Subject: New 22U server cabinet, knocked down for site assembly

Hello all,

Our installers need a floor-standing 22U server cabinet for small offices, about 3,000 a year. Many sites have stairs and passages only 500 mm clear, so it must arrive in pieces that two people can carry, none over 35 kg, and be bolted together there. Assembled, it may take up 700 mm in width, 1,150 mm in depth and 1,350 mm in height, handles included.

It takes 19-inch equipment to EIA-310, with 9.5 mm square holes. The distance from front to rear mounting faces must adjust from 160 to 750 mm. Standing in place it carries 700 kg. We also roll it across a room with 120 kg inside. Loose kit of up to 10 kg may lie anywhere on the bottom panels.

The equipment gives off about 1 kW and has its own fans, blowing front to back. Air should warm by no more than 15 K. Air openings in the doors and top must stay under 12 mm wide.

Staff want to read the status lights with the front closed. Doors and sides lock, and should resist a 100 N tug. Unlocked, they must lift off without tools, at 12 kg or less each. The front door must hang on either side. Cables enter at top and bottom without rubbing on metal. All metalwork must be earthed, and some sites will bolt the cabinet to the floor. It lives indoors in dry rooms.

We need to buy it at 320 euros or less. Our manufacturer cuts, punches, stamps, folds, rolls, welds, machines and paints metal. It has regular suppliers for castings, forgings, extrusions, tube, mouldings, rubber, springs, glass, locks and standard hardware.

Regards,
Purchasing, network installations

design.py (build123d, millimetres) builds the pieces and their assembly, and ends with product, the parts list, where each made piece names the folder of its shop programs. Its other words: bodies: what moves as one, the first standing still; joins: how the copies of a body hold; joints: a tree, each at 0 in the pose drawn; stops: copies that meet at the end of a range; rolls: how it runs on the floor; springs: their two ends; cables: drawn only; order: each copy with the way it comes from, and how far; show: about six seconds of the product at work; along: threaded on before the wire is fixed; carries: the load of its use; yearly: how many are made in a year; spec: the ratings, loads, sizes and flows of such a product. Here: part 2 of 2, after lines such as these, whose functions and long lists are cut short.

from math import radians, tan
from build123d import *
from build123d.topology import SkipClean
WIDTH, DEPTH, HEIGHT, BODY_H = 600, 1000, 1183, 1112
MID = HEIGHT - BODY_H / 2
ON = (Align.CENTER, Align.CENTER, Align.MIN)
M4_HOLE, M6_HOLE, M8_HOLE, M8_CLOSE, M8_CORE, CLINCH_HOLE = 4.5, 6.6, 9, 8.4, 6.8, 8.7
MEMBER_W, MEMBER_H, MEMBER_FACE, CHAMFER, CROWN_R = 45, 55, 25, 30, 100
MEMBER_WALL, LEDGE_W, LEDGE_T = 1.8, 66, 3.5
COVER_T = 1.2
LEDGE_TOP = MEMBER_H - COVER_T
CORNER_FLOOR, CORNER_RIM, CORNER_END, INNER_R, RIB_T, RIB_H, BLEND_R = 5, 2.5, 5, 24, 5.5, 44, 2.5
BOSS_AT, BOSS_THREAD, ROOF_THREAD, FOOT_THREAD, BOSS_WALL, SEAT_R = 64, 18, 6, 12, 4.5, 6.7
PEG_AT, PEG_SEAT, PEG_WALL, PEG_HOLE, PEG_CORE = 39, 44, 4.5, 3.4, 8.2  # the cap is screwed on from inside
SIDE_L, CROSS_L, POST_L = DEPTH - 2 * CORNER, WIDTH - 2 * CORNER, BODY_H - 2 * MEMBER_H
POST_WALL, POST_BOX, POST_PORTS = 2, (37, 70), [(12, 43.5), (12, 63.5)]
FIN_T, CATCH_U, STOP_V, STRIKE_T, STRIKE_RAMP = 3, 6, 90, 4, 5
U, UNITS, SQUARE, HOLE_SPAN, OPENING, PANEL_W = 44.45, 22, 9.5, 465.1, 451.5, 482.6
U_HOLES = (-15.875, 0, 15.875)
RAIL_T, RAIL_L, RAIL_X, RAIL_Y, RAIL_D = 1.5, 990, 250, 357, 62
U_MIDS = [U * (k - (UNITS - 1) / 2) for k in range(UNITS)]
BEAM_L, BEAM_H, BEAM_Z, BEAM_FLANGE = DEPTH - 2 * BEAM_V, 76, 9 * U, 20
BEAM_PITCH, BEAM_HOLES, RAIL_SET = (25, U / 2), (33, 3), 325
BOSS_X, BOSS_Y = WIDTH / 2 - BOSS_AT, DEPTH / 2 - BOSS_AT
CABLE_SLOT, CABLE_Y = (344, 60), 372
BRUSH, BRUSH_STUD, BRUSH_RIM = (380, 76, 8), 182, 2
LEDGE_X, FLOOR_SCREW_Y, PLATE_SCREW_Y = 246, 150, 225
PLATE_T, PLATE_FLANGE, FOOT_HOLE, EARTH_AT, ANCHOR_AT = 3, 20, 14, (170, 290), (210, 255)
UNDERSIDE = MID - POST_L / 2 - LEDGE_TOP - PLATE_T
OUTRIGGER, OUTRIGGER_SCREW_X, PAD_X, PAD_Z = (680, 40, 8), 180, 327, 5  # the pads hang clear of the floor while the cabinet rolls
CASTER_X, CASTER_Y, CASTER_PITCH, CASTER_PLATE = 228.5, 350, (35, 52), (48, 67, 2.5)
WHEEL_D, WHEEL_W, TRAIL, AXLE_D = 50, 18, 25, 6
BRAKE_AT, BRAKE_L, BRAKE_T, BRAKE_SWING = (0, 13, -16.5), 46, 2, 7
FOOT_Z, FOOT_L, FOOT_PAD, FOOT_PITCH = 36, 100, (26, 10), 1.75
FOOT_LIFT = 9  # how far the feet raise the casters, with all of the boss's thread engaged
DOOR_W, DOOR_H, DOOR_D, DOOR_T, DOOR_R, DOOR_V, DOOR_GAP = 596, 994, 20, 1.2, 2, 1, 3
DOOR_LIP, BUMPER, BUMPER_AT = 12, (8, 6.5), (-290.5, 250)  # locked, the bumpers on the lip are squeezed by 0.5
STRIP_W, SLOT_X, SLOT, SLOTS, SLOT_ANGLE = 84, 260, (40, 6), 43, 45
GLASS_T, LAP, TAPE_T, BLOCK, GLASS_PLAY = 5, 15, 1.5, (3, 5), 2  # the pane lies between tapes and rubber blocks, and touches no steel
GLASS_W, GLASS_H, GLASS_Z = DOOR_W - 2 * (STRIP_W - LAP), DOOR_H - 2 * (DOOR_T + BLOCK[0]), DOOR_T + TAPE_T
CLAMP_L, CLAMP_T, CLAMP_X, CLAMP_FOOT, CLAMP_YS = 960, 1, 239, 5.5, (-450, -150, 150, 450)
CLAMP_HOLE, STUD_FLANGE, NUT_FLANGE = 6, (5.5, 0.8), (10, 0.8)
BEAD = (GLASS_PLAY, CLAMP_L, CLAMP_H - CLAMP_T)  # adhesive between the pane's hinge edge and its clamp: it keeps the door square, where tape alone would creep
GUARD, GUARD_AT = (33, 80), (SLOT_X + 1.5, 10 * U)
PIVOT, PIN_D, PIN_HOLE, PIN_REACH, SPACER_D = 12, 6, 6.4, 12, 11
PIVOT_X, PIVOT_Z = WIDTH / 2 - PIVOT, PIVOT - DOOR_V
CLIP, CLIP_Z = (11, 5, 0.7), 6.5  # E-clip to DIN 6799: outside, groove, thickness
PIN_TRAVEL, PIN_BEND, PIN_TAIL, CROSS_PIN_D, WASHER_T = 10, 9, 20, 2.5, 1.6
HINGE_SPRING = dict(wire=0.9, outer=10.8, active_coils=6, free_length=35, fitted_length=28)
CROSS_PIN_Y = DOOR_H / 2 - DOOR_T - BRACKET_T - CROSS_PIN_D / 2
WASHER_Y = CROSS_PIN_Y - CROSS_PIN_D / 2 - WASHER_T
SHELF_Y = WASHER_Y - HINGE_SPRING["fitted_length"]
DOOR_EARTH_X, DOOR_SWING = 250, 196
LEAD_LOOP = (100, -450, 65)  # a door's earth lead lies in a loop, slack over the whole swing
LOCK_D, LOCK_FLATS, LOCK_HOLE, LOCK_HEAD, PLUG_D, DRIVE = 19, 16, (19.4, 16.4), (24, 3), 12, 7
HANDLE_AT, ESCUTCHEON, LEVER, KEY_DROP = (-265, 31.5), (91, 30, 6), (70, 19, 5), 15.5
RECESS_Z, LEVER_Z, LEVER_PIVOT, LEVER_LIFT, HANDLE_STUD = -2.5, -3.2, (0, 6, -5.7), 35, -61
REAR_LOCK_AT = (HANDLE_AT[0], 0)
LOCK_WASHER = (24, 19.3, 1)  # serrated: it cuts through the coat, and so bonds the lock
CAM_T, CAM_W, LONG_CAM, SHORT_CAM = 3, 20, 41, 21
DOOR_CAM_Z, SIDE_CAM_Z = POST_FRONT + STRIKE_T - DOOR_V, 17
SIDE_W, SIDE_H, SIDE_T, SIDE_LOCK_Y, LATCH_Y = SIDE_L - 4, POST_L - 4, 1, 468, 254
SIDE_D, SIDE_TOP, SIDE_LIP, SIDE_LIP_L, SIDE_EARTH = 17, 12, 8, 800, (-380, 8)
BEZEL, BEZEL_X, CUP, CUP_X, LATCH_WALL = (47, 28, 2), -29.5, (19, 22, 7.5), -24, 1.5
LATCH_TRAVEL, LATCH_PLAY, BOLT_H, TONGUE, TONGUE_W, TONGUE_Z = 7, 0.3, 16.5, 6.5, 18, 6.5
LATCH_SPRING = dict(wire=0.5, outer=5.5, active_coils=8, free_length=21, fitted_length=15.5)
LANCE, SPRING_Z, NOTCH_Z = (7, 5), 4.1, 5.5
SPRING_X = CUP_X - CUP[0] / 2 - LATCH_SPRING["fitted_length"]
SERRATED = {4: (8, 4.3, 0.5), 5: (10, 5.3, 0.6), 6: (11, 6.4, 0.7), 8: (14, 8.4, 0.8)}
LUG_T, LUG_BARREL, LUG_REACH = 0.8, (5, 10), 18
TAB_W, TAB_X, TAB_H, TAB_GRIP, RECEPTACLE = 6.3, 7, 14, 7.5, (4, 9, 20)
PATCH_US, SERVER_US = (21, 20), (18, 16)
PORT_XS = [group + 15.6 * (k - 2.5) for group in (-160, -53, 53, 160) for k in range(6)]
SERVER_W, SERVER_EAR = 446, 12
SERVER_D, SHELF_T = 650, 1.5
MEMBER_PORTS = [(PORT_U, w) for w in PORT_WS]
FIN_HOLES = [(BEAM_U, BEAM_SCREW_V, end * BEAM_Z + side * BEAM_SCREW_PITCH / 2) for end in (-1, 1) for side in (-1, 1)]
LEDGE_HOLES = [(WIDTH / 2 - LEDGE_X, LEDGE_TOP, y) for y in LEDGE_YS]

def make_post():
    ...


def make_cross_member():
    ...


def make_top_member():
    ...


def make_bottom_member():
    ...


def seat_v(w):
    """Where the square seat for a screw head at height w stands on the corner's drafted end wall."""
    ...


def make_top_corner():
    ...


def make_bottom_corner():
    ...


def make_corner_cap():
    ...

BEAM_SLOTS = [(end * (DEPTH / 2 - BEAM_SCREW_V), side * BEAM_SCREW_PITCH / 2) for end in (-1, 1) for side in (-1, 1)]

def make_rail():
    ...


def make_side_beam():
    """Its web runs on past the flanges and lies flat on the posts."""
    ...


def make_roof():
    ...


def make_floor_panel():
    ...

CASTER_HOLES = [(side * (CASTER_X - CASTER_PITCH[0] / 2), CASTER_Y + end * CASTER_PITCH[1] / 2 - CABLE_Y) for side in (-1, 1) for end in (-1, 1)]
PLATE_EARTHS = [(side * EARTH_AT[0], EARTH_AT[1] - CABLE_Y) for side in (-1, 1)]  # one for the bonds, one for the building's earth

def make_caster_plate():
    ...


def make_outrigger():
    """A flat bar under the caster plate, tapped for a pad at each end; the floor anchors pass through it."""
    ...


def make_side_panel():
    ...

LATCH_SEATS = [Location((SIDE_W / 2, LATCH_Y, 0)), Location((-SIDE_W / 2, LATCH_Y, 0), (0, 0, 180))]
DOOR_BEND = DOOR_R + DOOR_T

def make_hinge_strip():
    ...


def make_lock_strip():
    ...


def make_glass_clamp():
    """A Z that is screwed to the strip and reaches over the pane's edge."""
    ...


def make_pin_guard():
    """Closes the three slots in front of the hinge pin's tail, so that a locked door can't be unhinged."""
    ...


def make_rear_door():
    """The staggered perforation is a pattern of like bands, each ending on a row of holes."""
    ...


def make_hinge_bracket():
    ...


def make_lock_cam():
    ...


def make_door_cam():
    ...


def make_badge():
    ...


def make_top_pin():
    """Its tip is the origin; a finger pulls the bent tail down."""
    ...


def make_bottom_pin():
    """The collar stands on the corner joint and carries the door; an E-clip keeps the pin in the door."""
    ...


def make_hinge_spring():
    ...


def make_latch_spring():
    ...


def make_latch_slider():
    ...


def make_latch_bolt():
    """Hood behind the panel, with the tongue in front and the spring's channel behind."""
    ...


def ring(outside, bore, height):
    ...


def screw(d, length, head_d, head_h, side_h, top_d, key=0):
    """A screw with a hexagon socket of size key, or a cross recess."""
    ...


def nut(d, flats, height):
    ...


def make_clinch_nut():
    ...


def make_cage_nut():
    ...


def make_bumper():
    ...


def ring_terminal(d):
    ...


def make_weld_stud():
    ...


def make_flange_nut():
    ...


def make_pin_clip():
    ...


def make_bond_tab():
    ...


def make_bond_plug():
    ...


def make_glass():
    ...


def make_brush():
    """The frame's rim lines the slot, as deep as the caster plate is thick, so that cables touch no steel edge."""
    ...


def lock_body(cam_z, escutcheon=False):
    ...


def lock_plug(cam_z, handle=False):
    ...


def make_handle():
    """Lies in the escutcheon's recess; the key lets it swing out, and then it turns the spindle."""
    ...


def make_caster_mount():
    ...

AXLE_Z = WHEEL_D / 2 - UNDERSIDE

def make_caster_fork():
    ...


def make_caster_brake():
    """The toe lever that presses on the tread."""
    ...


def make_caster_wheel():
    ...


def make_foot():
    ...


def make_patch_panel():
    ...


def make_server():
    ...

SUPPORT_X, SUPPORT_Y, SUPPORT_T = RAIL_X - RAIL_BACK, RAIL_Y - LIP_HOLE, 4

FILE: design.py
def make_server_rail():
    """The server's own support rail."""
    with BuildPart() as rail:
        with Locations((0, 0, 0.4 - U / 2)):
            Box(SUPPORT_X - SERVER_W / 2 - 0.5, 2 * SUPPORT_Y + 24, U, align=(Align.MIN, Align.CENTER, Align.MIN))
            Box(26, 2 * SUPPORT_Y + 24, SHELF_T, align=(Align.MIN, Align.CENTER, Align.MIN))
        with Locations(*[Location((SUPPORT_T, end * SUPPORT_Y, 0), (0, 90, 0)) for end in (-1, 1)]):
            Hole(M6_HOLE / 2, SUPPORT_T)
            Cylinder(6, 10, align=ON, mode=Mode.SUBTRACT)
    return rail.part


# ---- Where each copy stands

def facing(at, z, x=None):
    return Plane(at, x_dir=x, z_dir=z).location


def spanning(at, x, y):
    return facing(at, Vector(x).cross(Vector(y)), x)

def on(seats, *places):
    """Each of places, on each of seats."""
    return [seat * place for seat in seats for place in places]


def up(z):
    return Pos(0, 0, z)


SIGNS = (-1, 1)
PLAN = [(sx, sy) for sx in SIGNS for sy in SIGNS]  # left front, left rear, right front, right rear
BOTTOM, TOP = MID - POST_L / 2, MID + POST_L / 2
HALF_TURN, FLIP, TO_Y, FROM_Y = Rot(0, 0, 180), Rot(180, 0, 0), Rot(-90, 0, 0), Rot(90, 0, 0)
DOORS = on([Rot(), HALF_TURN], facing((0, DOOR_V - DEPTH / 2, BOTTOM + DOOR_GAP + DOOR_H / 2), (0, 1, 0), (-1, 0, 0)))
SIDES = on([Rot(), HALF_TURN], facing((-WIDTH / 2, 0, BOTTOM + SIDE_H / 2), (1, 0, 0), (0, 1, 0)))
FRONT, REAR = DOORS
HANDLE, REAR_LOCK, SIDE_LOCKS = FRONT * Pos(HANDLE_AT), REAR * Pos(REAR_LOCK_AT), on(SIDES, Pos(0, SIDE_LOCK_Y))
LATCHES = on(SIDES, *LATCH_SEATS)
CASTERS = [Pos(sx * CASTER_X, sy * CASTER_Y, UNDERSIDE) for sx, sy in PLAN]


def corners(sz):
    return [facing((sx * WIDTH / 2, sy * DEPTH / 2, MID + sz * POST_L / 2), (0, 0, sz), (-sx, 0, 0) if sx * sy * sz > 0 else (0, -sy, 0)) for sx, sy in PLAN]


def side_members(sz):
    return [spanning((sx * WIDTH / 2, 0, MID + sz * POST_L / 2), (-sx, 0, 0), (0, 0, sz)) for sx in SIGNS]


def in_corners(points, head):
    """Screws at (u, v, w) in all eight corners, the left ones first; head is the way that they face, in u, v, w."""
    return [facing((sx * (WIDTH / 2 - u), sy * (DEPTH / 2 - v), MID + sz * (POST_L / 2 + w)), (-sx * head[0], -sy * head[1], sz * head[2]),
                   (sx, 0, 0) if head[2] else (0, 0, sz)) for sx, sy in PLAN for sz in SIGNS for u, v, w in points]


def on_pivot(y):
    return on(DOORS, Pos(PIVOT_X, y, PIVOT_Z) * TO_Y)


# A serrated washer under each screw of frame, beams, roof and floor cuts through the coat, and so bonds them and the rails to the earth studs
POST_SEATS = in_corners([(u, v, CORNER_FLOOR) for u, v in POST_PORTS], (0, 0, 1))
SIDE_SEATS = in_corners([(u, seat_v(w), w) for u, w in MEMBER_PORTS], (0, -1, 0))
CROSS_SEATS = in_corners([(seat_v(w), u, w) for u, w in MEMBER_PORTS], (-1, 0, 0))
ROOF_SEATS = [Pos(sx * BOSS_X, sy * BOSS_Y, HEIGHT) for sx, sy in PLAN]
FLOOR_SEATS = [Pos(sx * LEDGE_X, sy * y, BOTTOM - LEDGE_TOP - t) * FLIP for y, t in ((FLOOR_SCREW_Y, COVER_T), (PLATE_SCREW_Y, PLATE_T)) for sx, sy in PLAN]
OUTRIGGER_SEATS = [Pos(sx * OUTRIGGER_SCREW_X, sy * ANCHOR_AT[1], UNDERSIDE + PLATE_T) for sx, sy in PLAN]
OVER_M6, OVER_M8 = up(SERRATED[6][2]), up(SERRATED[8][2])
AT = {"Post": [spanning((sx * WIDTH / 2, sy * DEPTH / 2, MID), (-sx, 0, 0), (0, -sy, 0)) for sx, sy in PLAN],
      "Bottom corner": corners(-1), "Top corner": corners(1), "Corner cap": corners(-1) + corners(1),
      "Bottom member": side_members(-1), "Top member": side_members(1),
      "Cross member": [spanning((0, sy * DEPTH / 2, MID + sz * POST_L / 2), (0, -sy, 0), (0, 0, sz)) for sy, sz in PLAN],
      "Post washer": POST_SEATS, "Side washer": SIDE_SEATS, "Cross washer": CROSS_SEATS,
      "Post screw": on(POST_SEATS, OVER_M8), "Side screw": on(SIDE_SEATS, OVER_M8), "Cross screw": on(CROSS_SEATS, OVER_M8),
      "Cap screw": in_corners([(PEG_AT, PEG_AT, PEG_SEAT - PEG_WALL)], (0, 0, -1)),
      "Side beam": [facing((sx * RAIL_X, 0, MID + sz * BEAM_Z), (sx, 0, 0), (0, 1, 0)) for sx, sz in PLAN],
      "Rail": [facing((sx * RAIL_X, sy * RAIL_Y, MID), (-sx, 0, 0), (0, 0, -sx * sy)) for sx, sy in PLAN],
      "Roof": [up(TOP + LEDGE_TOP)], "Floor panel": [up(BOTTOM - LEDGE_TOP) * FLIP],
      "Caster plate": on([Rot(), HALF_TURN], Pos(0, -CABLE_Y, BOTTOM - LEDGE_TOP) * FLIP)}
BEAM_SEATS = on(AT["Side beam"], *[Pos(at) * FLIP for at in BEAM_SLOTS])
CROSSINGS = on(AT["Side beam"], *[Pos(end * RAIL_SET, row * BEAM_PITCH[1]) for end in SIGNS for row in SIGNS])
BRUSHES = [Pos(0, sy * CABLE_Y, TOP + LEDGE_TOP) * FLIP for sy in SIGNS] + on(AT["Caster plate"], FLIP)
BRUSH_STUDS = on(BRUSHES, Pos(-BRUSH_STUD, 0), Pos(BRUSH_STUD, 0))
BONDS = (on(DOORS, Pos(DOOR_EARTH_X, -DOOR_H / 2, PIVOT_Z) * TO_Y) + on(SIDES, Pos(SIDE_EARTH[0], -SIDE_H / 2, SIDE_EARTH[1]) * TO_Y)
         + [FRONT * Pos(-DOOR_EARTH_X, -DOOR_H / 2, PIVOT_Z) * TO_Y])  # hinge strip, rear door, both side panels, lock strip
SPARE_BONDS = on(DOORS, Pos(DOOR_EARTH_X, DOOR_H / 2, PIVOT_Z) * FROM_Y)  # for a door that is turned over
BOND_WASHERS = [stud * up(t) for stud, t in zip(BONDS, (DOOR_T, DOOR_T, SIDE_T, SIDE_T, DOOR_T))]
EARTH_WASHERS = on(AT["Caster plate"], *[Pos(at) * FLIP for at in PLATE_EARTHS])
BOND_SEATS, EARTH_SEATS, QUARTER_TURN = on(BOND_WASHERS, up(SERRATED[4][2])), on(EARTH_WASHERS, OVER_M6), Rot(0, 0, -90)
TABS = on(BOND_SEATS[:4], QUARTER_TURN)
STRIP_SIDES = [FRONT, FRONT * HALF_TURN]  # hinge side, lock side
CLAMP_STUDS = on(STRIP_SIDES, *[Pos(CLAMP_X, y, DOOR_T) for y in CLAMP_YS])
CASTER_SEATS = [caster * Pos(side * sx * CASTER_PITCH[0] / 2, end * CASTER_PITCH[1] / 2, -CASTER_PLATE[2]) * FLIP
                for side in (1, -1) for caster, (sx, _) in zip(CASTERS, PLAN) for end in SIGNS]  # eight into the ledges, eight into the plates
LOCK_SEATS = on([HANDLE, REAR_LOCK], up(DOOR_T)) + on(SIDE_LOCKS, up(SIDE_T))
CAM_SEATS = on([HANDLE, REAR_LOCK], up(DOOR_CAM_Z + CAM_T)) + on(SIDE_LOCKS, up(SIDE_CAM_Z + CAM_T))
PATCHES, SERVERS = ([Pos(0, -RAIL_Y, MID + U_MIDS[k]) for k in units] for units in (PATCH_US, SERVER_US))
PATCH_HOLES = on(PATCHES, *[facing((sx * HOLE_SPAN / 2, 0, sz * U_HOLES[2]), (0, -1, 0), (-sx, 0, 0)) for sx, sz in PLAN])
EAR_HOLES = on(SERVERS, *[facing((sx * HOLE_SPAN / 2, 0, 0), (0, -1, 0), (-sx, 0, 0)) for sx in SIGNS])
SUPPORTS = [turn * Pos(-SUPPORT_X, 0, MID + U_MIDS[k]) for k in SERVER_US for turn in (Rot(), HALF_TURN)]
SUPPORT_HOLES = on(SUPPORTS, *[facing((0, end * SUPPORT_Y, 0), (1, 0, 0), (0, 0, end)) for end in SIGNS])
AT |= {"Ledge nut": on(AT["Bottom member"], *[Pos(u, w - LEDGE_T, y) * FROM_Y for u, w, y in LEDGE_HOLES]),
       "Plate nut": on(AT["Caster plate"], *[Pos(at) * FLIP for at in CASTER_HOLES]),
       "Floor washer": FLOOR_SEATS, "Floor screw": on(FLOOR_SEATS, OVER_M6), "Roof washer": ROOF_SEATS, "Roof screw": on(ROOF_SEATS, OVER_M6),
       "Brush": BRUSHES, "Brush nut": on(BRUSH_STUDS, up(BRUSH[2])),
       "Brush stud": on(BRUSH_STUDS[:4], up(-COVER_T)) + on(BRUSH_STUDS[4:], up(-PLATE_T)),
       "Earth stud": on(EARTH_WASHERS, up(-PLATE_T)), "Earth washer": EARTH_WASHERS,
       "Earth lug": on(EARTH_SEATS[::2], QUARTER_TURN, up(LUG_T) * HALF_TURN),
       "Earth nut": [seat * up(lugs * LUG_T) for seat, lugs in zip(EARTH_SEATS, (2, 0, 2, 0))],
       "Bond stud": BONDS + SPARE_BONDS, "Bond washer": BOND_WASHERS, "Bond tab": TABS, "Bond plug": on(TABS, Pos(TAB_X, 0, TAB_H - TAB_GRIP)),
       "Bond lug": [BOND_SEATS[0] * up(LUG_T) * HALF_TURN, BOND_SEATS[4]],
       "Bond nut": on(BOND_SEATS[:1], up(2 * LUG_T)) + on(BOND_SEATS[1:], up(LUG_T)),
       "Caster mount": CASTERS, "Caster fork": CASTERS, "Caster wheel": on(CASTERS, Pos(0, TRAIL, AXLE_Z) * Rot(0, 90, 0)),
       "Caster brake": on(CASTERS[::2], Pos(BRAKE_AT)),
       "Caster washer": CASTER_SEATS, "Caster screw": on(CASTER_SEATS[:8], OVER_M6), "Plate screw": on(CASTER_SEATS[8:], OVER_M6),
       "Outrigger": [Pos(0, sy * ANCHOR_AT[1], UNDERSIDE - OUTRIGGER[2]) for sy in SIGNS],
       "Outrigger washer": OUTRIGGER_SEATS, "Outrigger screw": on(OUTRIGGER_SEATS, OVER_M6),
       # Four feet in the corners, then four as the outriggers' pads
       "Foot": [Pos(sx * BOSS_X, sy * BOSS_Y, FOOT_Z) for sx, sy in PLAN] + [Pos(sx * PAD_X, sy * ANCHOR_AT[1], PAD_Z) for sx, sy in PLAN],
       "Foot nut": [Pos(sx * BOSS_X, sy * BOSS_Y, UNDERSIDE) * FLIP for sx, sy in PLAN]
                   + [Pos(sx * PAD_X, sy * ANCHOR_AT[1], UNDERSIDE - OUTRIGGER[2]) * FLIP for sx, sy in PLAN],

       "Post nut": on(AT["Post"], *[facing((u - FIN_T, v, z), (-1, 0, 0), (0, -1, 0)) for u, v, z in FIN_HOLES]),
       "Beam washer": BEAM_SEATS, "Beam screw": on(BEAM_SEATS, OVER_M6),
       "Cage nut": on(CROSSINGS, up(RAIL_T)) + on(PATCH_HOLES + EAR_HOLES + SUPPORT_HOLES, up(-RAIL_T) * FLIP),
       "Rail screw": on(CROSSINGS, up(-RAIL_T) * FLIP),
       "Side panel": SIDES, "Latch slider": LATCHES, "Latch bolt": LATCHES, "Latch screw": on(LATCHES, Pos(CUP_X, 0, BOLT_H + LATCH_WALL)),
       "Latch spring": on(LATCHES, Pos(SPRING_X, 0, SPRING_Z) * Rot(0, 90, 0)),
       "Side lock": SIDE_LOCKS, "Side plug": SIDE_LOCKS, "Rear lock": [REAR_LOCK], "Rear plug": [REAR_LOCK],
       "Escutcheon": [HANDLE], "Spindle": [HANDLE], "Handle": [HANDLE], "Handle nut": [HANDLE * Pos(0, HANDLE_STUD, DOOR_T)],
       "Lock washer": LOCK_SEATS, "Lock nut": on(LOCK_SEATS, up(LOCK_WASHER[2])),
       "Door cam": on([HANDLE, REAR_LOCK], up(DOOR_CAM_Z) * HALF_TURN), "Lock cam": on(SIDE_LOCKS, up(SIDE_CAM_Z) * Rot(0, 0, 90)),
       "Cam washer": CAM_SEATS, "Cam screw": on(CAM_SEATS, up(SERRATED[5][2])),
       "Hinge strip": [FRONT * Pos(SLOT_X, 0)], "Lock strip": [FRONT * Pos(-SLOT_X, 0)], "Rear door": [REAR],
       "Glass": [FRONT * up(GLASS_Z)], "Badge": [facing((0, -DEPTH / 2, TOP + MEMBER_FACE / 2), (0, -1, 0), (1, 0, 0))], "Pin guard": [FRONT * Pos(*GUARD_AT, DOOR_T)],
       "Glazing tape": on(STRIP_SIDES, *[Pos((GLASS_W - LAP) / 2, 0, z) for z in (DOOR_T, GLASS_Z + GLASS_T)]),
       "Glazing bead": [FRONT * Pos((GLASS_W + GLASS_PLAY) / 2, 0, DOOR_T)],
       "Setting block": on(STRIP_SIDES, *[Pos((GLASS_W - LAP) / 2, end * (GLASS_H + BLOCK[0]) / 2, DOOR_BEND) for end in SIGNS]),
       "Glass clamp": on(STRIP_SIDES, Pos(CLAMP_X, 0, DOOR_T)), "Clamp stud": CLAMP_STUDS, "Clamp nut": on(CLAMP_STUDS, up(CLAMP_T)),

       # One bracket seats the spring; the others back the end flanges, either of which may carry the door.
       "Hinge bracket": on(DOORS, Pos(PIVOT_X, SHELF_Y, DOOR_T), Pos(PIVOT_X, DOOR_T - DOOR_H / 2, DOOR_T) * HALF_TURN, Pos(PIVOT_X, DOOR_H / 2 - DOOR_T, DOOR_T)),
       "Hinge spring": on_pivot(SHELF_Y), "Stop sleeve": on_pivot(SHELF_Y),
       "Pin washer": on_pivot(WASHER_Y), "Cross pin": on(on_pivot(CROSS_PIN_Y), Pos(-6, 0) * Rot(0, 90, 0)),
       "Top pin": on_pivot(DOOR_H / 2 + PIN_REACH), "Door spacer": on_pivot(DOOR_H / 2), "Bottom pin": on_pivot(-DOOR_H / 2 - DOOR_GAP),
       "Pin clip": on(on_pivot(CLIP_Z - DOOR_H / 2 - DOOR_GAP), Rot(0, 0, 90)),
       "Bumper": on(DOORS, *[Pos(BUMPER_AT[0], end * BUMPER_AT[1], DOOR_D) * FLIP for end in SIGNS]),
       "Patch panel": PATCHES, "Patch screw": on(PATCH_HOLES, up(2)), "Server": SERVERS, "Ear screw": on(EAR_HOLES, up(SERVER_EAR)),
       "Server rail": SUPPORTS, "Support screw": on(SUPPORT_HOLES, up(SUPPORT_T))}


def copies(name, piece):
    return [place * piece for place in AT[name]]


if __name__ == "__main__":
    m8_screw, m6_screw = screw(8, 20, 13, 8, 7.2, 11.6, 6), screw(6, 12, 10.5, 3.3, 0.5, 4.8, 4)
    m6_long, clinch_nut, m4_nut = screw(6, 16, 10.5, 3.3, 0.5, 4.8, 4), make_clinch_nut(), nut(4, 7, 3.2)
    m6_washer, m8_washer = ring(*SERRATED[6]), ring(*SERRATED[8])
    assembly = Compound(children=[
        *copies("Post", make_post()),  # Post
        *copies("Bottom corner", make_bottom_corner()),  # Bottom corner
        *copies("Top corner", make_top_corner()),  # Top corner
        *copies("Corner cap", make_corner_cap()),  # Corner cap
        *copies("Bottom member", make_bottom_member()),  # Bottom member
        *copies("Top member", make_top_member()),  # Top member
        *copies("Cross member", make_cross_member()),  # Cross member
        *copies("Post washer", m8_washer),  # Post washer
        *copies("Post screw", m8_screw),  # Post screw
        *copies("Side washer", m8_washer),  # Side washer
        *copies("Side screw", m8_screw),  # Side screw
        *copies("Cross washer", m8_washer),  # Cross washer
        *copies("Cross screw", m8_screw),  # Cross screw
        *copies("Cap screw", screw(2.9, 13, 5.5, 2.4, 1.3, 3.6)),  # Cap screw
        *copies("Side beam", make_side_beam()),  # Side beam
        *copies("Post nut", clinch_nut),  # Post nut
        *copies("Beam washer", m6_washer),  # Beam washer
        *copies("Beam screw", m6_screw),  # Beam screw
        *copies("Rail", make_rail()),  # Rail
        *copies("Cage nut", make_cage_nut()),  # Cage nut
        *copies("Rail screw", m6_screw),  # Rail screw
        *copies("Roof", make_roof()),  # Roof
        *copies("Roof washer", m6_washer),  # Roof washer
        *copies("Roof screw", m6_screw),  # Roof screw
        *copies("Floor panel", make_floor_panel()),  # Floor panel
        *copies("Caster plate", make_caster_plate()),  # Caster plate
        *copies("Ledge nut", clinch_nut),  # Ledge nut
        *copies("Plate nut", clinch_nut),  # Plate nut
        *copies("Floor washer", m6_washer),  # Floor washer
        *copies("Floor screw", m6_screw),  # Floor screw
        *copies("Brush", make_brush()),  # Brush
        *copies("Brush stud", ring(4, 0, 16)),  # Brush stud
        *copies("Brush nut", m4_nut),  # Brush nut
        *copies("Earth stud", ring(6, 0, 16)),  # Earth stud
        *copies("Earth washer", m6_washer),  # Earth washer
        *copies("Earth lug", ring_terminal(6)),  # Earth lug
        *copies("Earth nut", nut(6, 10, 5.2)),  # Earth nut
        *copies("Bond stud", ring(4, 0, 10)),  # Bond stud
        *copies("Bond washer", ring(*SERRATED[4])),  # Bond washer
        *copies("Bond tab", make_bond_tab()),  # Bond tab
        *copies("Bond plug", make_bond_plug()),  # Bond plug
        *copies("Bond lug", ring_terminal(4)),  # Bond lug
        *copies("Bond nut", m4_nut),  # Bond nut
        *copies("Caster mount", make_caster_mount()),  # Caster mount
        *copies("Caster fork", make_caster_fork()),  # Caster fork
        *copies("Caster wheel", make_caster_wheel()),  # Caster wheel
        *copies("Caster brake", make_caster_brake()),  # Caster brake
        *copies("Caster washer", m6_washer),  # Caster washer
        *copies("Caster screw", m6_long),  # Caster screw
        *copies("Plate screw", m6_screw),  # Plate screw
        *copies("Outrigger", make_outrigger()),  # Outrigger
        *copies("Outrigger washer", m6_washer),  # Outrigger washer
        *copies("Outrigger screw", m6_screw),  # Outrigger screw
        *copies("Foot", make_foot()),  # Foot
        *copies("Foot nut", nut(FOOT_THREAD, 18, 6)),  # Foot nut
        *copies("Side panel", make_side_panel()),  # Side panel
        *copies("Latch slider", make_latch_slider()),  # Latch slider
        *copies("Latch bolt", make_latch_bolt()),  # Latch bolt
        *copies("Latch spring", make_latch_spring()),  # Latch spring
        *copies("Latch screw", screw(2.9, 9.5, 5.5, 2.4, 1.3, 3.6)),  # Latch screw
        *copies("Side lock", lock_body(SIDE_CAM_Z)),  # Side lock
        *copies("Side plug", lock_plug(SIDE_CAM_Z)),  # Side plug
        *copies("Rear lock", lock_body(DOOR_CAM_Z)),  # Rear lock
        *copies("Rear plug", lock_plug(DOOR_CAM_Z)),  # Rear plug
        *copies("Escutcheon", lock_body(DOOR_CAM_Z, True)),  # Escutcheon
        *copies("Spindle", lock_plug(DOOR_CAM_Z, True)),  # Spindle
        *copies("Handle", make_handle()),  # Handle
        *copies("Handle nut", m4_nut),  # Handle nut
        *copies("Lock washer", ring(*LOCK_WASHER)),  # Lock washer
        *copies("Lock nut", nut(LOCK_D, 22, 4)),  # Lock nut
        *copies("Door cam", make_door_cam()),  # Door cam
        *copies("Lock cam", make_lock_cam()),  # Lock cam
        *copies("Cam washer", ring(*SERRATED[5])),  # Cam washer
        *copies("Cam screw", screw(5, 8, 9.5, 3.7, 1.6, 5.7)),  # Cam screw
        *copies("Hinge strip", make_hinge_strip()),  # Hinge strip
        *copies("Lock strip", make_lock_strip()),  # Lock strip
        *copies("Glass", make_glass()),  # Glass
        *copies("Glazing tape", Box(LAP, CLAMP_L, TAPE_T, align=ON)),  # Glazing tape
        *copies("Glazing bead", Box(*BEAD, align=ON)),  # Glazing bead
        *copies("Setting block", Box(LAP, *BLOCK, align=ON)),  # Setting block
        *copies("Glass clamp", make_glass_clamp()),  # Glass clamp
        *copies("Clamp stud", make_weld_stud()),  # Clamp stud
        *copies("Clamp nut", make_flange_nut()),  # Clamp nut
        *copies("Pin guard", make_pin_guard()),  # Pin guard
        *copies("Badge", make_badge()),  # Badge
        *copies("Rear door", make_rear_door()),  # Rear door
        *copies("Hinge bracket", make_hinge_bracket()),  # Hinge bracket
        *copies("Top pin", make_top_pin()),  # Top pin
        *copies("Hinge spring", make_hinge_spring()),  # Hinge spring
        *copies("Stop sleeve", ring(8, PIN_HOLE, HINGE_SPRING["fitted_length"] - PIN_TRAVEL)),  # Stop sleeve
        *copies("Pin washer", ring(12, 6.4, WASHER_T)),  # Pin washer
        *copies("Cross pin", ring(CROSS_PIN_D, 0, 12)),  # Cross pin
        *copies("Door spacer", ring(SPACER_D, PIN_HOLE, DOOR_GAP)),  # Door spacer
        *copies("Bottom pin", make_bottom_pin()),  # Bottom pin
        *copies("Pin clip", make_pin_clip()),  # Pin clip
        *copies("Bumper", make_bumper()),  # Bumper
        *copies("Patch panel", make_patch_panel()),  # Patch panel
        *copies("Patch screw", m6_screw),  # Patch screw
        *copies("Server rail", make_server_rail()),  # Server rail
        *copies("Support screw", m6_long),  # Support screw
        *copies("Server", make_server()),  # Server
        *copies("Ear screw", screw(6, 20, 10.5, 3.3, 0.5, 4.8, 4)),  # Ear screw
    ])


# ---- The product

def names(name, *numbers):
    return [f"{name}-{k}" for k in numbers or range(1, len(AT[name]) + 1)]


def point(place, *at):
    return [round(c, 3) for c in (place * Pos(at or (0, 0, 0))).position]


def way(place, *along):
    return [round(c, 3) + 0 for c in (Location((0, 0, 0), place.orientation) * Pos(along or (0, 0, 1))).position]


def put(name, numbers=(), along=(0, 0, 1), travel=30, path=()):
    """Steps for these copies; along and path are in each copy's own axes. Those that come the same way go in together."""
    steps = {}
    for k in numbers or range(1, len(AT[name]) + 1):
        place = AT[name][k - 1]
        move = {"path": [way(place, *leg) for leg in path]} if path else {"from": way(place, *along), "travel": travel}
        steps.setdefault(str(move), {"put": []} | move)["put"].append(f"{name}-{k}")
    return list(steps.values())


def nth(k, count):
    """The numbers of the k-th lot of count copies."""
    return range((k - 1) * count + 1, k * count + 1)


def made(name, material, finish):
    return {name: {"folder": name.lower().replace(" ", "_"), "material": material, "finish": finish}}


def bought(what, finish, *pieces, **more):
    return {name: {"bought": what, "finish": finish} | more for name in pieces}


def thread(male, d, pitch, start, end):
    return [{"male": male, "d": d, "pitch": pitch, "from": [0, 0, start], "to": [0, 0, end]}]


BLACK, PLASTIC, ZINC, DARK = "#2b2b2d paint", "#232325 plastic", "zinc steel", "blackened steel"
PIECES = {}
for material, finish, pieces in (
        ("aluminium 6063-T6", BLACK, ("Post", "Bottom member", "Top member", "Cross member")),
        ("aluminium A380", BLACK, ("Bottom corner", "Top corner")),
        ("steel DC01", BLACK, ("Floor panel", "Caster plate", "Side panel", "Hinge strip", "Lock strip", "Pin guard", "Rear door")),
        ("mild steel S235", BLACK, ("Side beam", "Roof", "Hinge bracket", "Outrigger")),
        ("galvanised steel DX51D", ZINC, ("Rail", "Glass clamp")),
        ("mild steel S235", ZINC, ("Lock cam", "Door cam")),
        ("bolt steel 23MnB4", ZINC, ("Top pin", "Bottom pin")),
        ("stainless steel 304", "stainless steel", ("Hinge spring", "Latch spring")),
        ("ABS", "grey plastic", ("Badge",)),
        ("PA6-GF30", PLASTIC, ("Latch slider", "Latch bolt")),
        ("ABS", PLASTIC, ("Corner cap",))):
    for piece in pieces:
        PIECES |= made(piece, material, finish)
SWING_HANDLE = "keyed swing handle 91 x 30, quarter turn"
for what, body, plug, cam_z, grams in (("keyed cam lock 19 x 17", "Side lock", "Side plug", SIDE_CAM_Z, (20, 15)), ("keyed cam lock 19 x 30", "Rear lock", "Rear plug", DOOR_CAM_Z, (30, 25)),
                                       (SWING_HANDLE, "Escutcheon", "Spindle", DOOR_CAM_Z, (90, 25))):
    PIECES |= bought(what, "chrome", body, material="zinc", grams=grams[0], threads=thread(True, LOCK_D, 1, 0, cam_z - 0.5))
    PIECES |= bought(what, "chrome", plug, material="zinc", grams=grams[1], threads=thread(False, 5, 0.8, cam_z + CAM_T - 0.2, cam_z + CAM_T - 10))
PIECES["Escutcheon"]["threads"].append({"male": True, "d": 4, "pitch": 0.7, "from": [0, HANDLE_STUD, 0], "to": [0, HANDLE_STUD, 8]})
PIECES["Bottom corner"]["threads"] = [thread(False, FOOT_THREAD, FOOT_PITCH, 0, 0)[0] | {"from": [BOSS_AT, BOSS_AT, LEDGE_TOP], "to": [BOSS_AT, BOSS_AT, LEDGE_TOP - BOSS_THREAD]}]
PIECES["Outrigger"]["threads"] = [{"male": False, "d": d, "pitch": pitch, "from": [x, 0, start], "to": [x, 0, OUTRIGGER[2] - start]}
                                  for d, pitch, reach, start in ((FOOT_THREAD, FOOT_PITCH, PAD_X, 0), (6, 1, OUTRIGGER_SCREW_X, OUTRIGGER[2])) for x in (-reach, reach)]
CASTER = "swivel plate caster, 50 mm nylon wheel, ball race, 67 x 48 plate, 75 kg, the front pair with a toe brake"
PIECES |= (bought("ISO4762 M8x20", ZINC, "Post screw", "Side screw", "Cross screw")
           | bought("ISO7380 M6x12", ZINC, "Outrigger screw", "Beam screw", "Rail screw", "Roof screw", "Floor screw", "Plate screw", "Patch screw")
           | bought("ISO7380 M6x16", ZINC, "Caster screw", "Support screw") | bought("ISO7380 M6x20", ZINC, "Ear screw")
           | bought("ISO7045 M5x8", ZINC, "Cam screw") | bought("TAPPING 2.9x9.5", ZINC, "Latch screw") | bought("TAPPING 2.9x13", ZINC, "Cap screw")
           | bought("CLINCH M6", DARK, "Post nut", "Ledge nut", "Plate nut")
           | bought("STUD M4x16", BLACK, "Brush stud") | bought("STUD M4x10", ZINC, "Bond stud") | bought("STUD M6x16", ZINC, "Earth stud")
           | bought("ISO4032 M4", ZINC, "Brush nut", "Bond nut", "Handle nut") | bought("ISO4032 M6", ZINC, "Earth nut") | bought("ISO4035 M12", ZINC, "Foot nut")
           | bought("ISO7089 M6", ZINC, "Pin washer") | bought("FOOT 8x6.5", "black rubber", "Bumper") | bought("DIN6799 5", DARK, "Pin clip")
           | bought("serrated lock washer DIN 6798 A M4", ZINC, "Bond washer", material="spring steel", grams=0.1)
           | bought("serrated lock washer DIN 6798 A M5", ZINC, "Cam washer", material="spring steel", grams=0.2)
           | bought("serrated lock washer DIN 6798 A M6", ZINC, "Earth washer", "Caster washer", "Outrigger washer", "Beam washer", "Roof washer", "Floor washer", material="spring steel", grams=0.3)
           | bought("serrated lock washer DIN 6798 A M8", ZINC, "Post washer", "Side washer", "Cross washer", material="spring steel", grams=0.8)
           | bought("angled tab 6.3 x 0.8 for an M4 stud", "tin", "Bond tab", material="brass", grams=0.8)
           | bought("insulated push-on crimp receptacle 6.3, 2.5 mm2", "black plastic", "Bond plug", material="brass", grams=1.2)
           | bought("crimp ring terminal M4, 2.5 mm2", "tin", "Bond lug", material="copper", grams=1)
           | bought("crimp ring terminal M6, 2.5 mm2", "tin", "Earth lug", material="copper", grams=1.5)
           | bought("earthing cage nut M6 for 9.5 square holes", ZINC, "Cage nut", material="steel", grams=4, threads=thread(False, 6, 1, 0, 6))  # bonds the rails to the beams
           | bought("serrated washer 24 x 19.3 x 1 for a cam lock", ZINC, "Lock washer", material="spring steel", grams=1.3)
           | bought("lock nut 19 x 1", ZINC, "Lock nut", material="steel", grams=4, threads=thread(False, LOCK_D, 1, 0, 4))
           | bought("levelling foot M12 x 100", DARK, "Foot", material="steel", grams=100, threads=thread(True, FOOT_THREAD, FOOT_PITCH, FOOT_PAD[1] + 5, FOOT_L))
           | bought(CASTER, ZINC, "Caster mount", "Caster fork", material="steel", grams=90) | bought(CASTER, "grey plastic", "Caster wheel", material="PA6", grams=35)
           | bought(CASTER, ZINC, "Caster brake", material="steel", grams=15) | bought(SWING_HANDLE, "chrome", "Handle", material="zinc", grams=40)
           | bought("brush cable entry 380 x 76", "black plastic", "Brush", material="PA6", grams=90)
           | bought("tempered glass pane 5 mm, grey tint", "smoked glass", "Glass", material="glass", grams=5640)
           | bought("structural glazing tape 15 x 1.5, double-sided acrylic foam", "black foam", "Glazing tape", material="foam", grams=16)
           | bought("glazing adhesive, two-part polyurethane, bead 2 x 7 on primed faces", "black rubber", "Glazing bead", material="polyurethane", grams=16)
           | bought("setting block 15 x 5 x 3, self-adhesive", "black rubber", "Setting block", material="rubber EPDM", grams=0.3)
           | bought("weld stud ISO 13918 PT M4x8", DARK, "Clamp stud", material="mild steel S235", grams=0.8, threads=thread(True, 4, 0.7, STUD_FLANGE[1], 8))
           | bought("serrated flange nut DIN 6923 M4", ZINC, "Clamp nut", material="steel", grams=1.3, threads=thread(False, 4, 0.7, 0, 4.5))
           | bought("spring pin ISO 8752 2.5 x 12", DARK, "Cross pin", material="spring steel", grams=0.3)  # slit, and 0.3 larger when free
           | bought("spacer 8 x 6.4 x 18", ZINC, "Stop sleeve", material="steel", grams=2.5)
           | bought("weld spacer 11 x 6.4 x 3", "stainless steel", "Door spacer", material="stainless steel 304", grams=1.5)

           | bought("24-port patch panel 1U", "#1c1c1e paint", "Patch panel", material="steel", grams=600, prop=True)
           | bought("server 2U", "#303033 paint", "Server", material="steel", grams=15000, prop=True)
           | bought("fixed support rail for a server", DARK, "Server rail", material="steel", grams=700, prop=True))

SKINS, STRIPS = ["Hinge strip-1", "Rear door-1"], ["Hinge strip-1", "Lock strip-1"]
JOINS = ([[nut_, f"Post-{k // 4 + 1}", "press"] for k, nut_ in enumerate(names("Post nut"))]
         + [[nut_, f"Bottom member-{k // 8 + 1}", "press"] for k, nut_ in enumerate(names("Ledge nut"))]
         + [[nut_, f"Caster plate-{k // 4 + 1}", "press"] for k, nut_ in enumerate(names("Plate nut"))]
         + [[*pair, "press"] for pair in zip(
             names("Brush stud") + names("Earth stud") + names("Bond stud") + names("Cross pin") + names("Bond plug"),
             ["Roof-1"] * 4 + names("Caster plate", 1, 1, 2, 2) * 2 + SKINS + names("Side panel") + ["Lock strip-1"] + SKINS + names("Top pin") + names("Bond tab"))]
         + [[*pair, "weld"] for pair in zip(  # spot, projection and stud welds
             names("Hinge bracket") + names("Door spacer") + names("Pin guard") + names("Clamp stud"),
             SKINS[:1] * 3 + SKINS[1:] * 3 + SKINS + STRIPS[:1] * 5 + STRIPS[1:] * 4)]
         + [[*pair, "glue"] for pair in zip(
             names("Glazing tape") * 2 + names("Badge") + names("Setting block") + names("Bumper"),
             [STRIPS[0], "Glass clamp-1", STRIPS[1], "Glass clamp-2"] + ["Glass-1"] * 4 + ["Cross member-2"] + STRIPS[:1] * 2 + STRIPS[1:] * 4 + SKINS[1:] * 2)]
         + [["Glazing bead-1", other, "glue"] for other in ("Glass-1", "Glass clamp-1", STRIPS[0])]
         + [[*pair, "snap"] for pair in zip(names("Pin clip"), names("Bottom pin"))])

BODIES, JOINTS, STOPS, SPRINGS = {"frame": ["Post-1"]}, [], [], []


def joint(name, kind, carrier, members, place, axis, **more):
    BODIES[name] = members
    JOINTS.append({"name": name, "type": kind, "on": carrier, "moves": name, "at": point(place), "axis": way(place, *axis)} | more)


def stop(name, at, *between):
    STOPS.append({"joint": name, "at": at, "between": list(between)})


def spring(copy, k, start, end, length):
    place = AT[copy][k - 1]
    SPRINGS.append({"copy": f"{copy}-{k}", "from": [start, point(place)], "to": [end, point(place, 0, 0, length)]})


def bond(k):
    return [f"Bond {part}-{k}" for part in ("stud", "washer", "nut", "tab", "plug") if k <= len(AT[f"Bond {part}"])]


GLAZED = [copy for name in ("Lock strip", "Glass", "Glazing tape", "Glazing bead", "Setting block", "Glass clamp", "Clamp stud", "Clamp nut", "Pin guard",
                            "Bond lug", "Handle nut") for copy in names(name)] + bond(5)
LIFTED = {"handle lift": LEVER_LIFT}
for k, door, skin, fixed, lock, plug, first, post in ((1, "front door", SKINS[0], [*GLAZED, "Escutcheon-1"], "handle", "Spindle-1", LIFTED, "Post-1"),
                                                      (2, "rear door", SKINS[1], ["Rear lock-1"], "rear lock", "Rear plug-1", {}, "Post-4")):
    fittings = ([f"{name}-{k}" for name in ("Hinge spring", "Stop sleeve", "Door spacer", "Bottom pin", "Pin clip", "Lock washer", "Lock nut")]
                + names("Hinge bracket", *nth(k, 3)) + names("Bumper", *nth(k, 2)) + bond(k) + bond(k + 5))
    joint(door, "hinge", "frame", [skin, *fixed, *fittings], AT["Bottom pin"][k - 1], (0, 0, -1), range=[0, DOOR_SWING], after=first | {lock: 90})
    joint(lock, "hinge", door, [plug, f"Door cam-{k}", f"Cam washer-{k}", f"Cam screw-{k}"], CAM_SEATS[k - 1], (0, 0, 1), range=[0, 90], after=first, holds_by=[plug, fixed[-1]])
    joint(f"{door} pin", "slide", door, [f"{name}-{k}" for name in ("Top pin", "Cross pin", "Pin washer")], AT["Top pin"][k - 1], (0, 0, -1), range=[0, PIN_TRAVEL])
    stop(door, DOOR_SWING, skin, post)
    stop(f"{door} pin", 0, f"Cross pin-{k}", f"Hinge bracket-{3 * k}")
    stop(f"{door} pin", PIN_TRAVEL, f"Pin washer-{k}", f"Stop sleeve-{k}")
    spring("Hinge spring", k, door, f"{door} pin", HINGE_SPRING["fitted_length"])
joint("handle lift", "hinge", "handle", names("Handle"), HANDLE * Pos(LEVER_PIVOT), (1, 0, 0), range=[0, LEVER_LIFT], holds_by=["Handle-1", "Spindle-1"])

for k, side in enumerate(("left", "right"), 1):
    panel, latches = f"{side} panel", {f"latch {n}": LATCH_TRAVEL for n in nth(k, 2)}
    fittings = names("Side lock", k) + names("Latch spring", *nth(k, 2)) + names("Lock washer", k + 2) + names("Lock nut", k + 2) + bond(k + 2)
    # The panel has no hinge and no stop: the hand tips it on its foot and lifts it away
    joint(panel, "hinge", "frame", names("Side panel", k) + fittings, SIDES[k - 1] * Pos(0, 2 * SIDE_T - SIDE_H / 2, 2 * SIDE_T), (-1, 0, 0),
          range=[0, 20], after={f"{side} lock": 90} | latches, lifts_off=True, holds_by="hand")
    joint(f"{side} lock", "hinge", panel, [f"Side plug-{k}", f"Lock cam-{k}", f"Cam washer-{k + 2}", f"Cam screw-{k + 2}"], SIDE_LOCKS[k - 1], (0, 0, 1),
          range=[0, 90], holds_by=[f"Side plug-{k}", f"Side lock-{k}"])
    for n in nth(k, 2):
        joint(f"latch {n}", "slide", panel, [f"Latch {part}-{n}" for part in ("slider", "bolt", "screw")], LATCHES[n - 1] * Pos(CUP_X, 0), (-1, 0, 0), range=[0, LATCH_TRAVEL])
        for at in (0, LATCH_TRAVEL):
            stop(f"latch {n}", at, f"Latch slider-{n}", f"Side panel-{k}")
        spring("Latch spring", n, panel, f"latch {n}", LATCH_SPRING["fitted_length"])
EAR_TURNS = 360 * 21
for k in nth(1, 4):
    joint(f"swivel {k}", "hinge", "frame", names("Caster fork", k), CASTERS[k - 1], (0, 0, 1))
    joint(f"wheel {k}", "hinge", f"swivel {k}", names("Caster wheel", k), AT["Caster wheel"][k - 1], (0, 0, 1))
for k, place in enumerate(AT["Foot"], 1):
    # Once a foot meets the floor it is the cabinet that rises, off its casters; the outriggers' pads then follow
    turns = 360 * (place.position.Z + FOOT_LIFT) / FOOT_PITCH
    joint(f"foot {k}", "screw", "frame", names("Foot", k), place, (0, 0, -1), pitch=FOOT_PITCH, range=[0, turns])
    joint(f"foot nut {k}", "screw", f"foot {k}", names("Foot nut", k), place, (0, 0, 1), pitch=FOOT_PITCH, range=[0, turns], after={f"foot {k}": turns})
for n, k in ((1, 1), (2, 3)):
    joint(f"brake {n}", "hinge", f"swivel {k}", names("Caster brake", n), AT["Caster brake"][n - 1], (-1, 0, 0), range=[0, BRAKE_SWING], holds_by=[f"Caster brake-{n}", f"Caster fork-{k}"])
    stop(f"brake {n}", BRAKE_SWING, f"Caster brake-{n}", f"Caster wheel-{k}")
# The rails stand as fixed: for a depth of 140 to 830 they are unbolted, moved by whole holes of the beams and trimmed in their slots
for k in (1, 2):
    joint(f"server {k}", "slide", "frame", names("Server", k), SERVERS[k - 1], (0, -1, 0), range=[0, 820], comes_out=True,
          after=LIFTED | {"handle": 90, "front door": 115} | {f"ear screw {n}": EAR_TURNS for n in nth(k, 2)})
    for n in nth(k, 2):
        joint(f"ear screw {n}", "screw", "frame", names("Ear screw", n), AT["Ear screw"][n - 1], (0, 0, 1), pitch=1, range=[0, EAR_TURNS], comes_out=True)


def lead(d, finish, *through):
    return {"d": d, "finish": finish, "through": [[body, point(place, *at), way(place, *heading)] for body, place, at, heading in through]}


CABLES = [lead(5.5, "#2f5fb0 plastic", ("frame", PATCHES[0], (PORT_XS[a], 6, 0), (0, -1, 0)), ("frame", PATCHES[1], (x, -62, z), heading),
               ("frame", PATCHES[1], (PORT_XS[b], 6, 0), (0, 1, 0)))
          for a, b, x, z, heading in ((2, 3, -160, -5, (0.2, 0, -1)), (3, 4, -112, 25, (0, 0, -1)), (5, 5, -108, 0, (-0.2, 0, -1)), (7, 7, -52, 8, (0.2, 0, -1)))]


def crimp(body, lug, k, heading):
    return body, AT[lug][k - 1], (LUG_REACH, 0, LUG_BARREL[0] / 2), (heading, 0, 0)


def plugged(body, k):
    return body, AT["Bond plug"][k - 1], (0, 0, RECEPTACLE[2]), (0, 0, 1)


for k, door, panel in ((1, "front door", "left panel"), (2, "rear door", "right panel")):  # earth bonds, pulled off their tabs to take a door or panel away
    CABLES += [lead(3.6, "black rubber", plugged(door, k), ("frame", DOORS[k - 1], LEAD_LOOP, (0, 0, 1)), crimp("frame", "Earth lug", 2 * k - 1, -1)),
               lead(3.6, "black rubber", plugged(panel, k + 2), ("frame", SIDES[k - 1], (-385, -455, 90), (0, 0, 1)), crimp("frame", "Earth lug", 2 * k, -1))]
CABLES += [lead(3.6, "black rubber", crimp("front door", "Bond lug", 2, 1), crimp("front door", "Bond lug", 1, -1))]  # taped along the foot of the glass

FROM_BEHIND, OUT_OF_CORNER = (0, 0, -1), [(0, 0, 20.5), (60, 0, 0)]


def group(name, *steps):
    return [{"group": name, "steps": sum(steps, [])}]


def fit(name, *path, **more):
    return [{"put": [f"@{name}"], "path": list(path)} | more]


def lock_steps(k, n, *parts):
    return [{"put": [f"{part}-{k}" for part in parts], "from": way(AT[parts[0]][k - 1], *FROM_BEHIND), "travel": 40}] + put("Lock washer", [n], travel=40) + put("Lock nut", [n], travel=40)


def bond_steps(k, *lugs):
    tab, plug = (put(name, [k]) if k <= len(TABS) else [] for name in ("Bond tab", "Bond plug"))
    return put("Bond stud", [k], FROM_BEHIND) + put("Bond washer", [k]) + tab + sum(lugs, []) + put("Bond nut", [k]) + plug


def corner_steps(name, k):
    """Onto both ends of a side member."""
    return [{"put": names(name, n), "from": [0, sy, 0], "travel": 30} for n, sy in zip(nth(k, 2), SIGNS)]


def screw_steps(name, numbers=(), **move):
    return put(f"{name} washer", numbers, **move) + put(f"{name} screw", numbers, **move)


def door_steps(k, *lugs):
    """What both doors have, once their brackets are welded in."""
    return (put("Bond stud", [k + 5], FROM_BEHIND) + bond_steps(k, *lugs) + put("Bumper", nth(k, 2), FROM_BEHIND)
            + put("Bottom pin", [k], FROM_BEHIND) + put("Pin clip", [k], (-1, 0, 0)))


ORDER = []
for k in (1, 2):  # the two side frames leave the factory with their panels in
    ORDER += group(f"side panel {k}", put("Side panel", [k]), bond_steps(k + 2), put("Latch slider", nth(k, 2), FROM_BEHIND), put("Latch spring", nth(k, 2)),
                   put("Latch bolt", nth(k, 2)), put("Latch screw", nth(k, 2)), lock_steps(k, k + 2, "Side lock", "Side plug"),
                   put("Lock cam", [k]), put("Cam washer", [k + 2]), put("Cam screw", [k + 2]))
    for n in nth(k, 2):
        ORDER += group(f"post {n}", put("Post", [n]), put("Post nut", nth(n, 4), path=[(0, 0, 6), (60, 0, 0)]))
    ORDER += group(f"top member {k}", put("Top member", [k]), corner_steps("Top corner", k))
    ORDER += group(f"side frame {k}", put("Bottom member", [k]), put("Ledge nut", nth(k, 8), travel=60), corner_steps("Bottom corner", k),
                   fit(f"side panel {k}", [0, 0, 40]), *[fit(f"post {n}", [0, 100 * sy, 0]) for n, sy in zip(nth(k, 2), SIGNS)], fit(f"top member {k}", [0, 0, 80]),
                   screw_steps("Post", nth(k, 8), travel=80), screw_steps("Side", nth(k, 8), path=OUT_OF_CORNER))
ORDER += group("badged member", put("Cross member", [2]), put("Badge"))
ORDER += (fit("side frame 1", [0, 0, 100]) + [{"put": names("Cross member", 1, 3, 4), "from": [1, 0, 0], "travel": 80}]
          + fit("badged member", [80, 0, 0]) + fit("side frame 2", [100, 0, 0])
          + screw_steps("Cross", path=OUT_OF_CORNER) + put("Corner cap", travel=50) + put("Cap screw", path=[(0, 0, 70), (-100, 0, 0)]))
for k in (1, 2):
    ORDER += group(f"caster plate {k}", put("Caster plate", [k]), put("Plate nut", nth(k, 4)), put("Earth stud", nth(k, 2), FROM_BEHIND),
                   put("Earth washer", nth(k, 2)), put("Earth lug", [2 * k - 1]), put("Earth lug", [2 * k]), put("Earth nut", nth(k, 2)),
                   put("Brush stud", nth(k + 2, 2), FROM_BEHIND), put("Brush", [k + 2]), put("Brush nut", nth(k + 2, 2))) + fit(f"caster plate {k}", [0, 0, -50])
ORDER += put("Floor panel") + screw_steps("Floor")
ORDER += [{"put": [f"Caster {part}-{k}" for part in ("mount", "fork", "wheel")] + brake, "from": [0, 0, -1], "travel": 30}
          for k, brake in enumerate((["Caster brake-1"], [], ["Caster brake-2"], []), 1)]
ORDER += screw_steps("Caster", travel=80) + put("Plate screw", travel=80)
ORDER += put("Outrigger", along=FROM_BEHIND) + screw_steps("Outrigger") + put("Foot nut") + put("Foot", along=FROM_BEHIND, travel=90)
for k, (sx, _) in enumerate(PLAN, 1):
    ORDER += group(f"side beam {k}", put("Side beam", [k]), put("Cage nut", nth(k, 4))) + fit(f"side beam {k}", [-60 * sx, 0, 0], [0, -1000, 0])
ORDER += screw_steps("Beam", travel=100) + put("Rail", path=[(0, 0, 40), (0, -250, 0)]) + put("Rail screw", travel=50)
for numbers in (range(17, 21), range(21, 29)):  # in use the sample load goes in last, through the open door
    ORDER += put("Cage nut", numbers, path=[(0, 0, 10), (60, 0, 0)])
ORDER += (put("Cage nut", range(29, 37), path=[(0, 0, 3), (0, 22, 0), (0, 0, -80)]) + put("Server rail", along=(1, 0, 0), travel=50) + put("Support screw")
          + put("Patch panel", along=(0, -1, 0), travel=200) + put("Patch screw", travel=170) + put("Server", along=(0, -1, 0), travel=820) + put("Ear screw", travel=170))
ORDER += group("hinge strip", put("Hinge strip"), put("Door spacer", [1]), put("Hinge bracket", nth(1, 3)), put("Pin guard"), put("Clamp stud", nth(1, 4)),
               put("Glazing tape", [1]), put("Setting block", nth(1, 2)))
ORDER += group("lock strip", put("Lock strip"), put("Clamp stud", nth(2, 4)), put("Glazing tape", [3]), put("Setting block", nth(2, 2)))
ORDER += group("front door", fit("hinge strip", [0, 0, 40]), put("Glass"), fit("lock strip", [0, -40, 0]), put("Glazing tape", [2, 4]), put("Glazing bead"), put("Glass clamp"), put("Clamp nut"),
               door_steps(1, put("Bond lug", [1])), bond_steps(5, put("Bond lug", [2])), lock_steps(1, 1, "Escutcheon", "Spindle", "Handle"), put("Handle nut"))
ORDER += group("rear door", put("Rear door"), put("Door spacer", [2]), put("Hinge bracket", nth(2, 3)), door_steps(2), lock_steps(1, 2, "Rear lock", "Rear plug"))
# The factory fits the upper pin and the cam at the bench, and the door is hung with its pin pulled down and its lock open
for k, door in enumerate(("front door", "rear door"), 1):
    ORDER += fit(door, [0, 0, 10], way(DOORS[k - 1], 0, 0, -100), turn={"at": point(AT["Bottom pin"][k - 1]), "axis": way(DOORS[k - 1], -1, 0, 0), "angle": 1.5})
    inside, behind = [(-13, 0, 0), (0, -9, 0), (-90, 0, 0), (0, -60, 0)], [(0, 0, 8), (60, 0, 0), (0, 0, 60)]
    ORDER += (put("Stop sleeve", [k], path=inside) + put("Hinge spring", [k], path=inside) + put("Pin washer", [k], path=inside)
              + put("Top pin", [k], path=[(0, 0, -60)] + inside) + put("Cross pin", [k], path=[(0, 0, -20), (0, -9, 0), (0, 0, -80), (0, -60, 0)])
              + put("Door cam", [k], path=[(0, 0, CAM_T - 0.1), (-60, 0, 0), (0, 0, 60)]) + put("Cam washer", [k], path=behind) + put("Cam screw", [k], path=behind))
ORDER += group("roof", put("Roof"), put("Brush stud", nth(1, 4), FROM_BEHIND), put("Brush", [1, 2]), put("Brush nut", nth(1, 4))) + fit("roof", [0, 0, 40])
ORDER += screw_steps("Roof")

product = {
    "name": "22U knock-down server cabinet", "yearly": 3000,
    "pieces": PIECES, "bodies": BODIES, "joins": JOINS, "joints": JOINTS, "stops": STOPS, "springs": SPRINGS, "order": ORDER,
    "rolls": {"along": [0, 1, 0], "wheels": [[f"wheel {k}", f"Caster wheel-{k}"] for k in nth(1, 4)]},
    "carries": [{"on": names("Rail"), "newtons": 7850}],
    "cables": CABLES,
    "show": [{"move": LIFTED, "seconds": 0.3}, {"move": {"handle": 90, "left lock": 90}, "seconds": 0.4},
             {"move": {"front door": 115, "latch 1": LATCH_TRAVEL, "latch 2": LATCH_TRAVEL}, "seconds": 1.3},
             {"move": {"ear screw 3": EAR_TURNS, "ear screw 4": EAR_TURNS, "left panel": 15}, "seconds": 0.7},
             {"move": {"server 2": 300}, "seconds": 0.9}, {"move": {"server 2": 0, "left panel": 0}, "seconds": 0.9},
             {"move": {"ear screw 3": 0, "ear screw 4": 0, "latch 1": 0, "latch 2": 0}, "seconds": 0.4},
             {"move": {"front door": 0}, "seconds": 1.1}, {"move": {"handle": 0, "left lock": 0}, "seconds": 0.4}, {"move": {"handle lift": 0}, "seconds": 0.2}],
    "spec": {"size": [680, 1005, HEIGHT], "grams": 72300, "rated_kg": 800, "rolling_kg": 150, "mates": [["Rail-1", "rack 19 posts"]]},
}
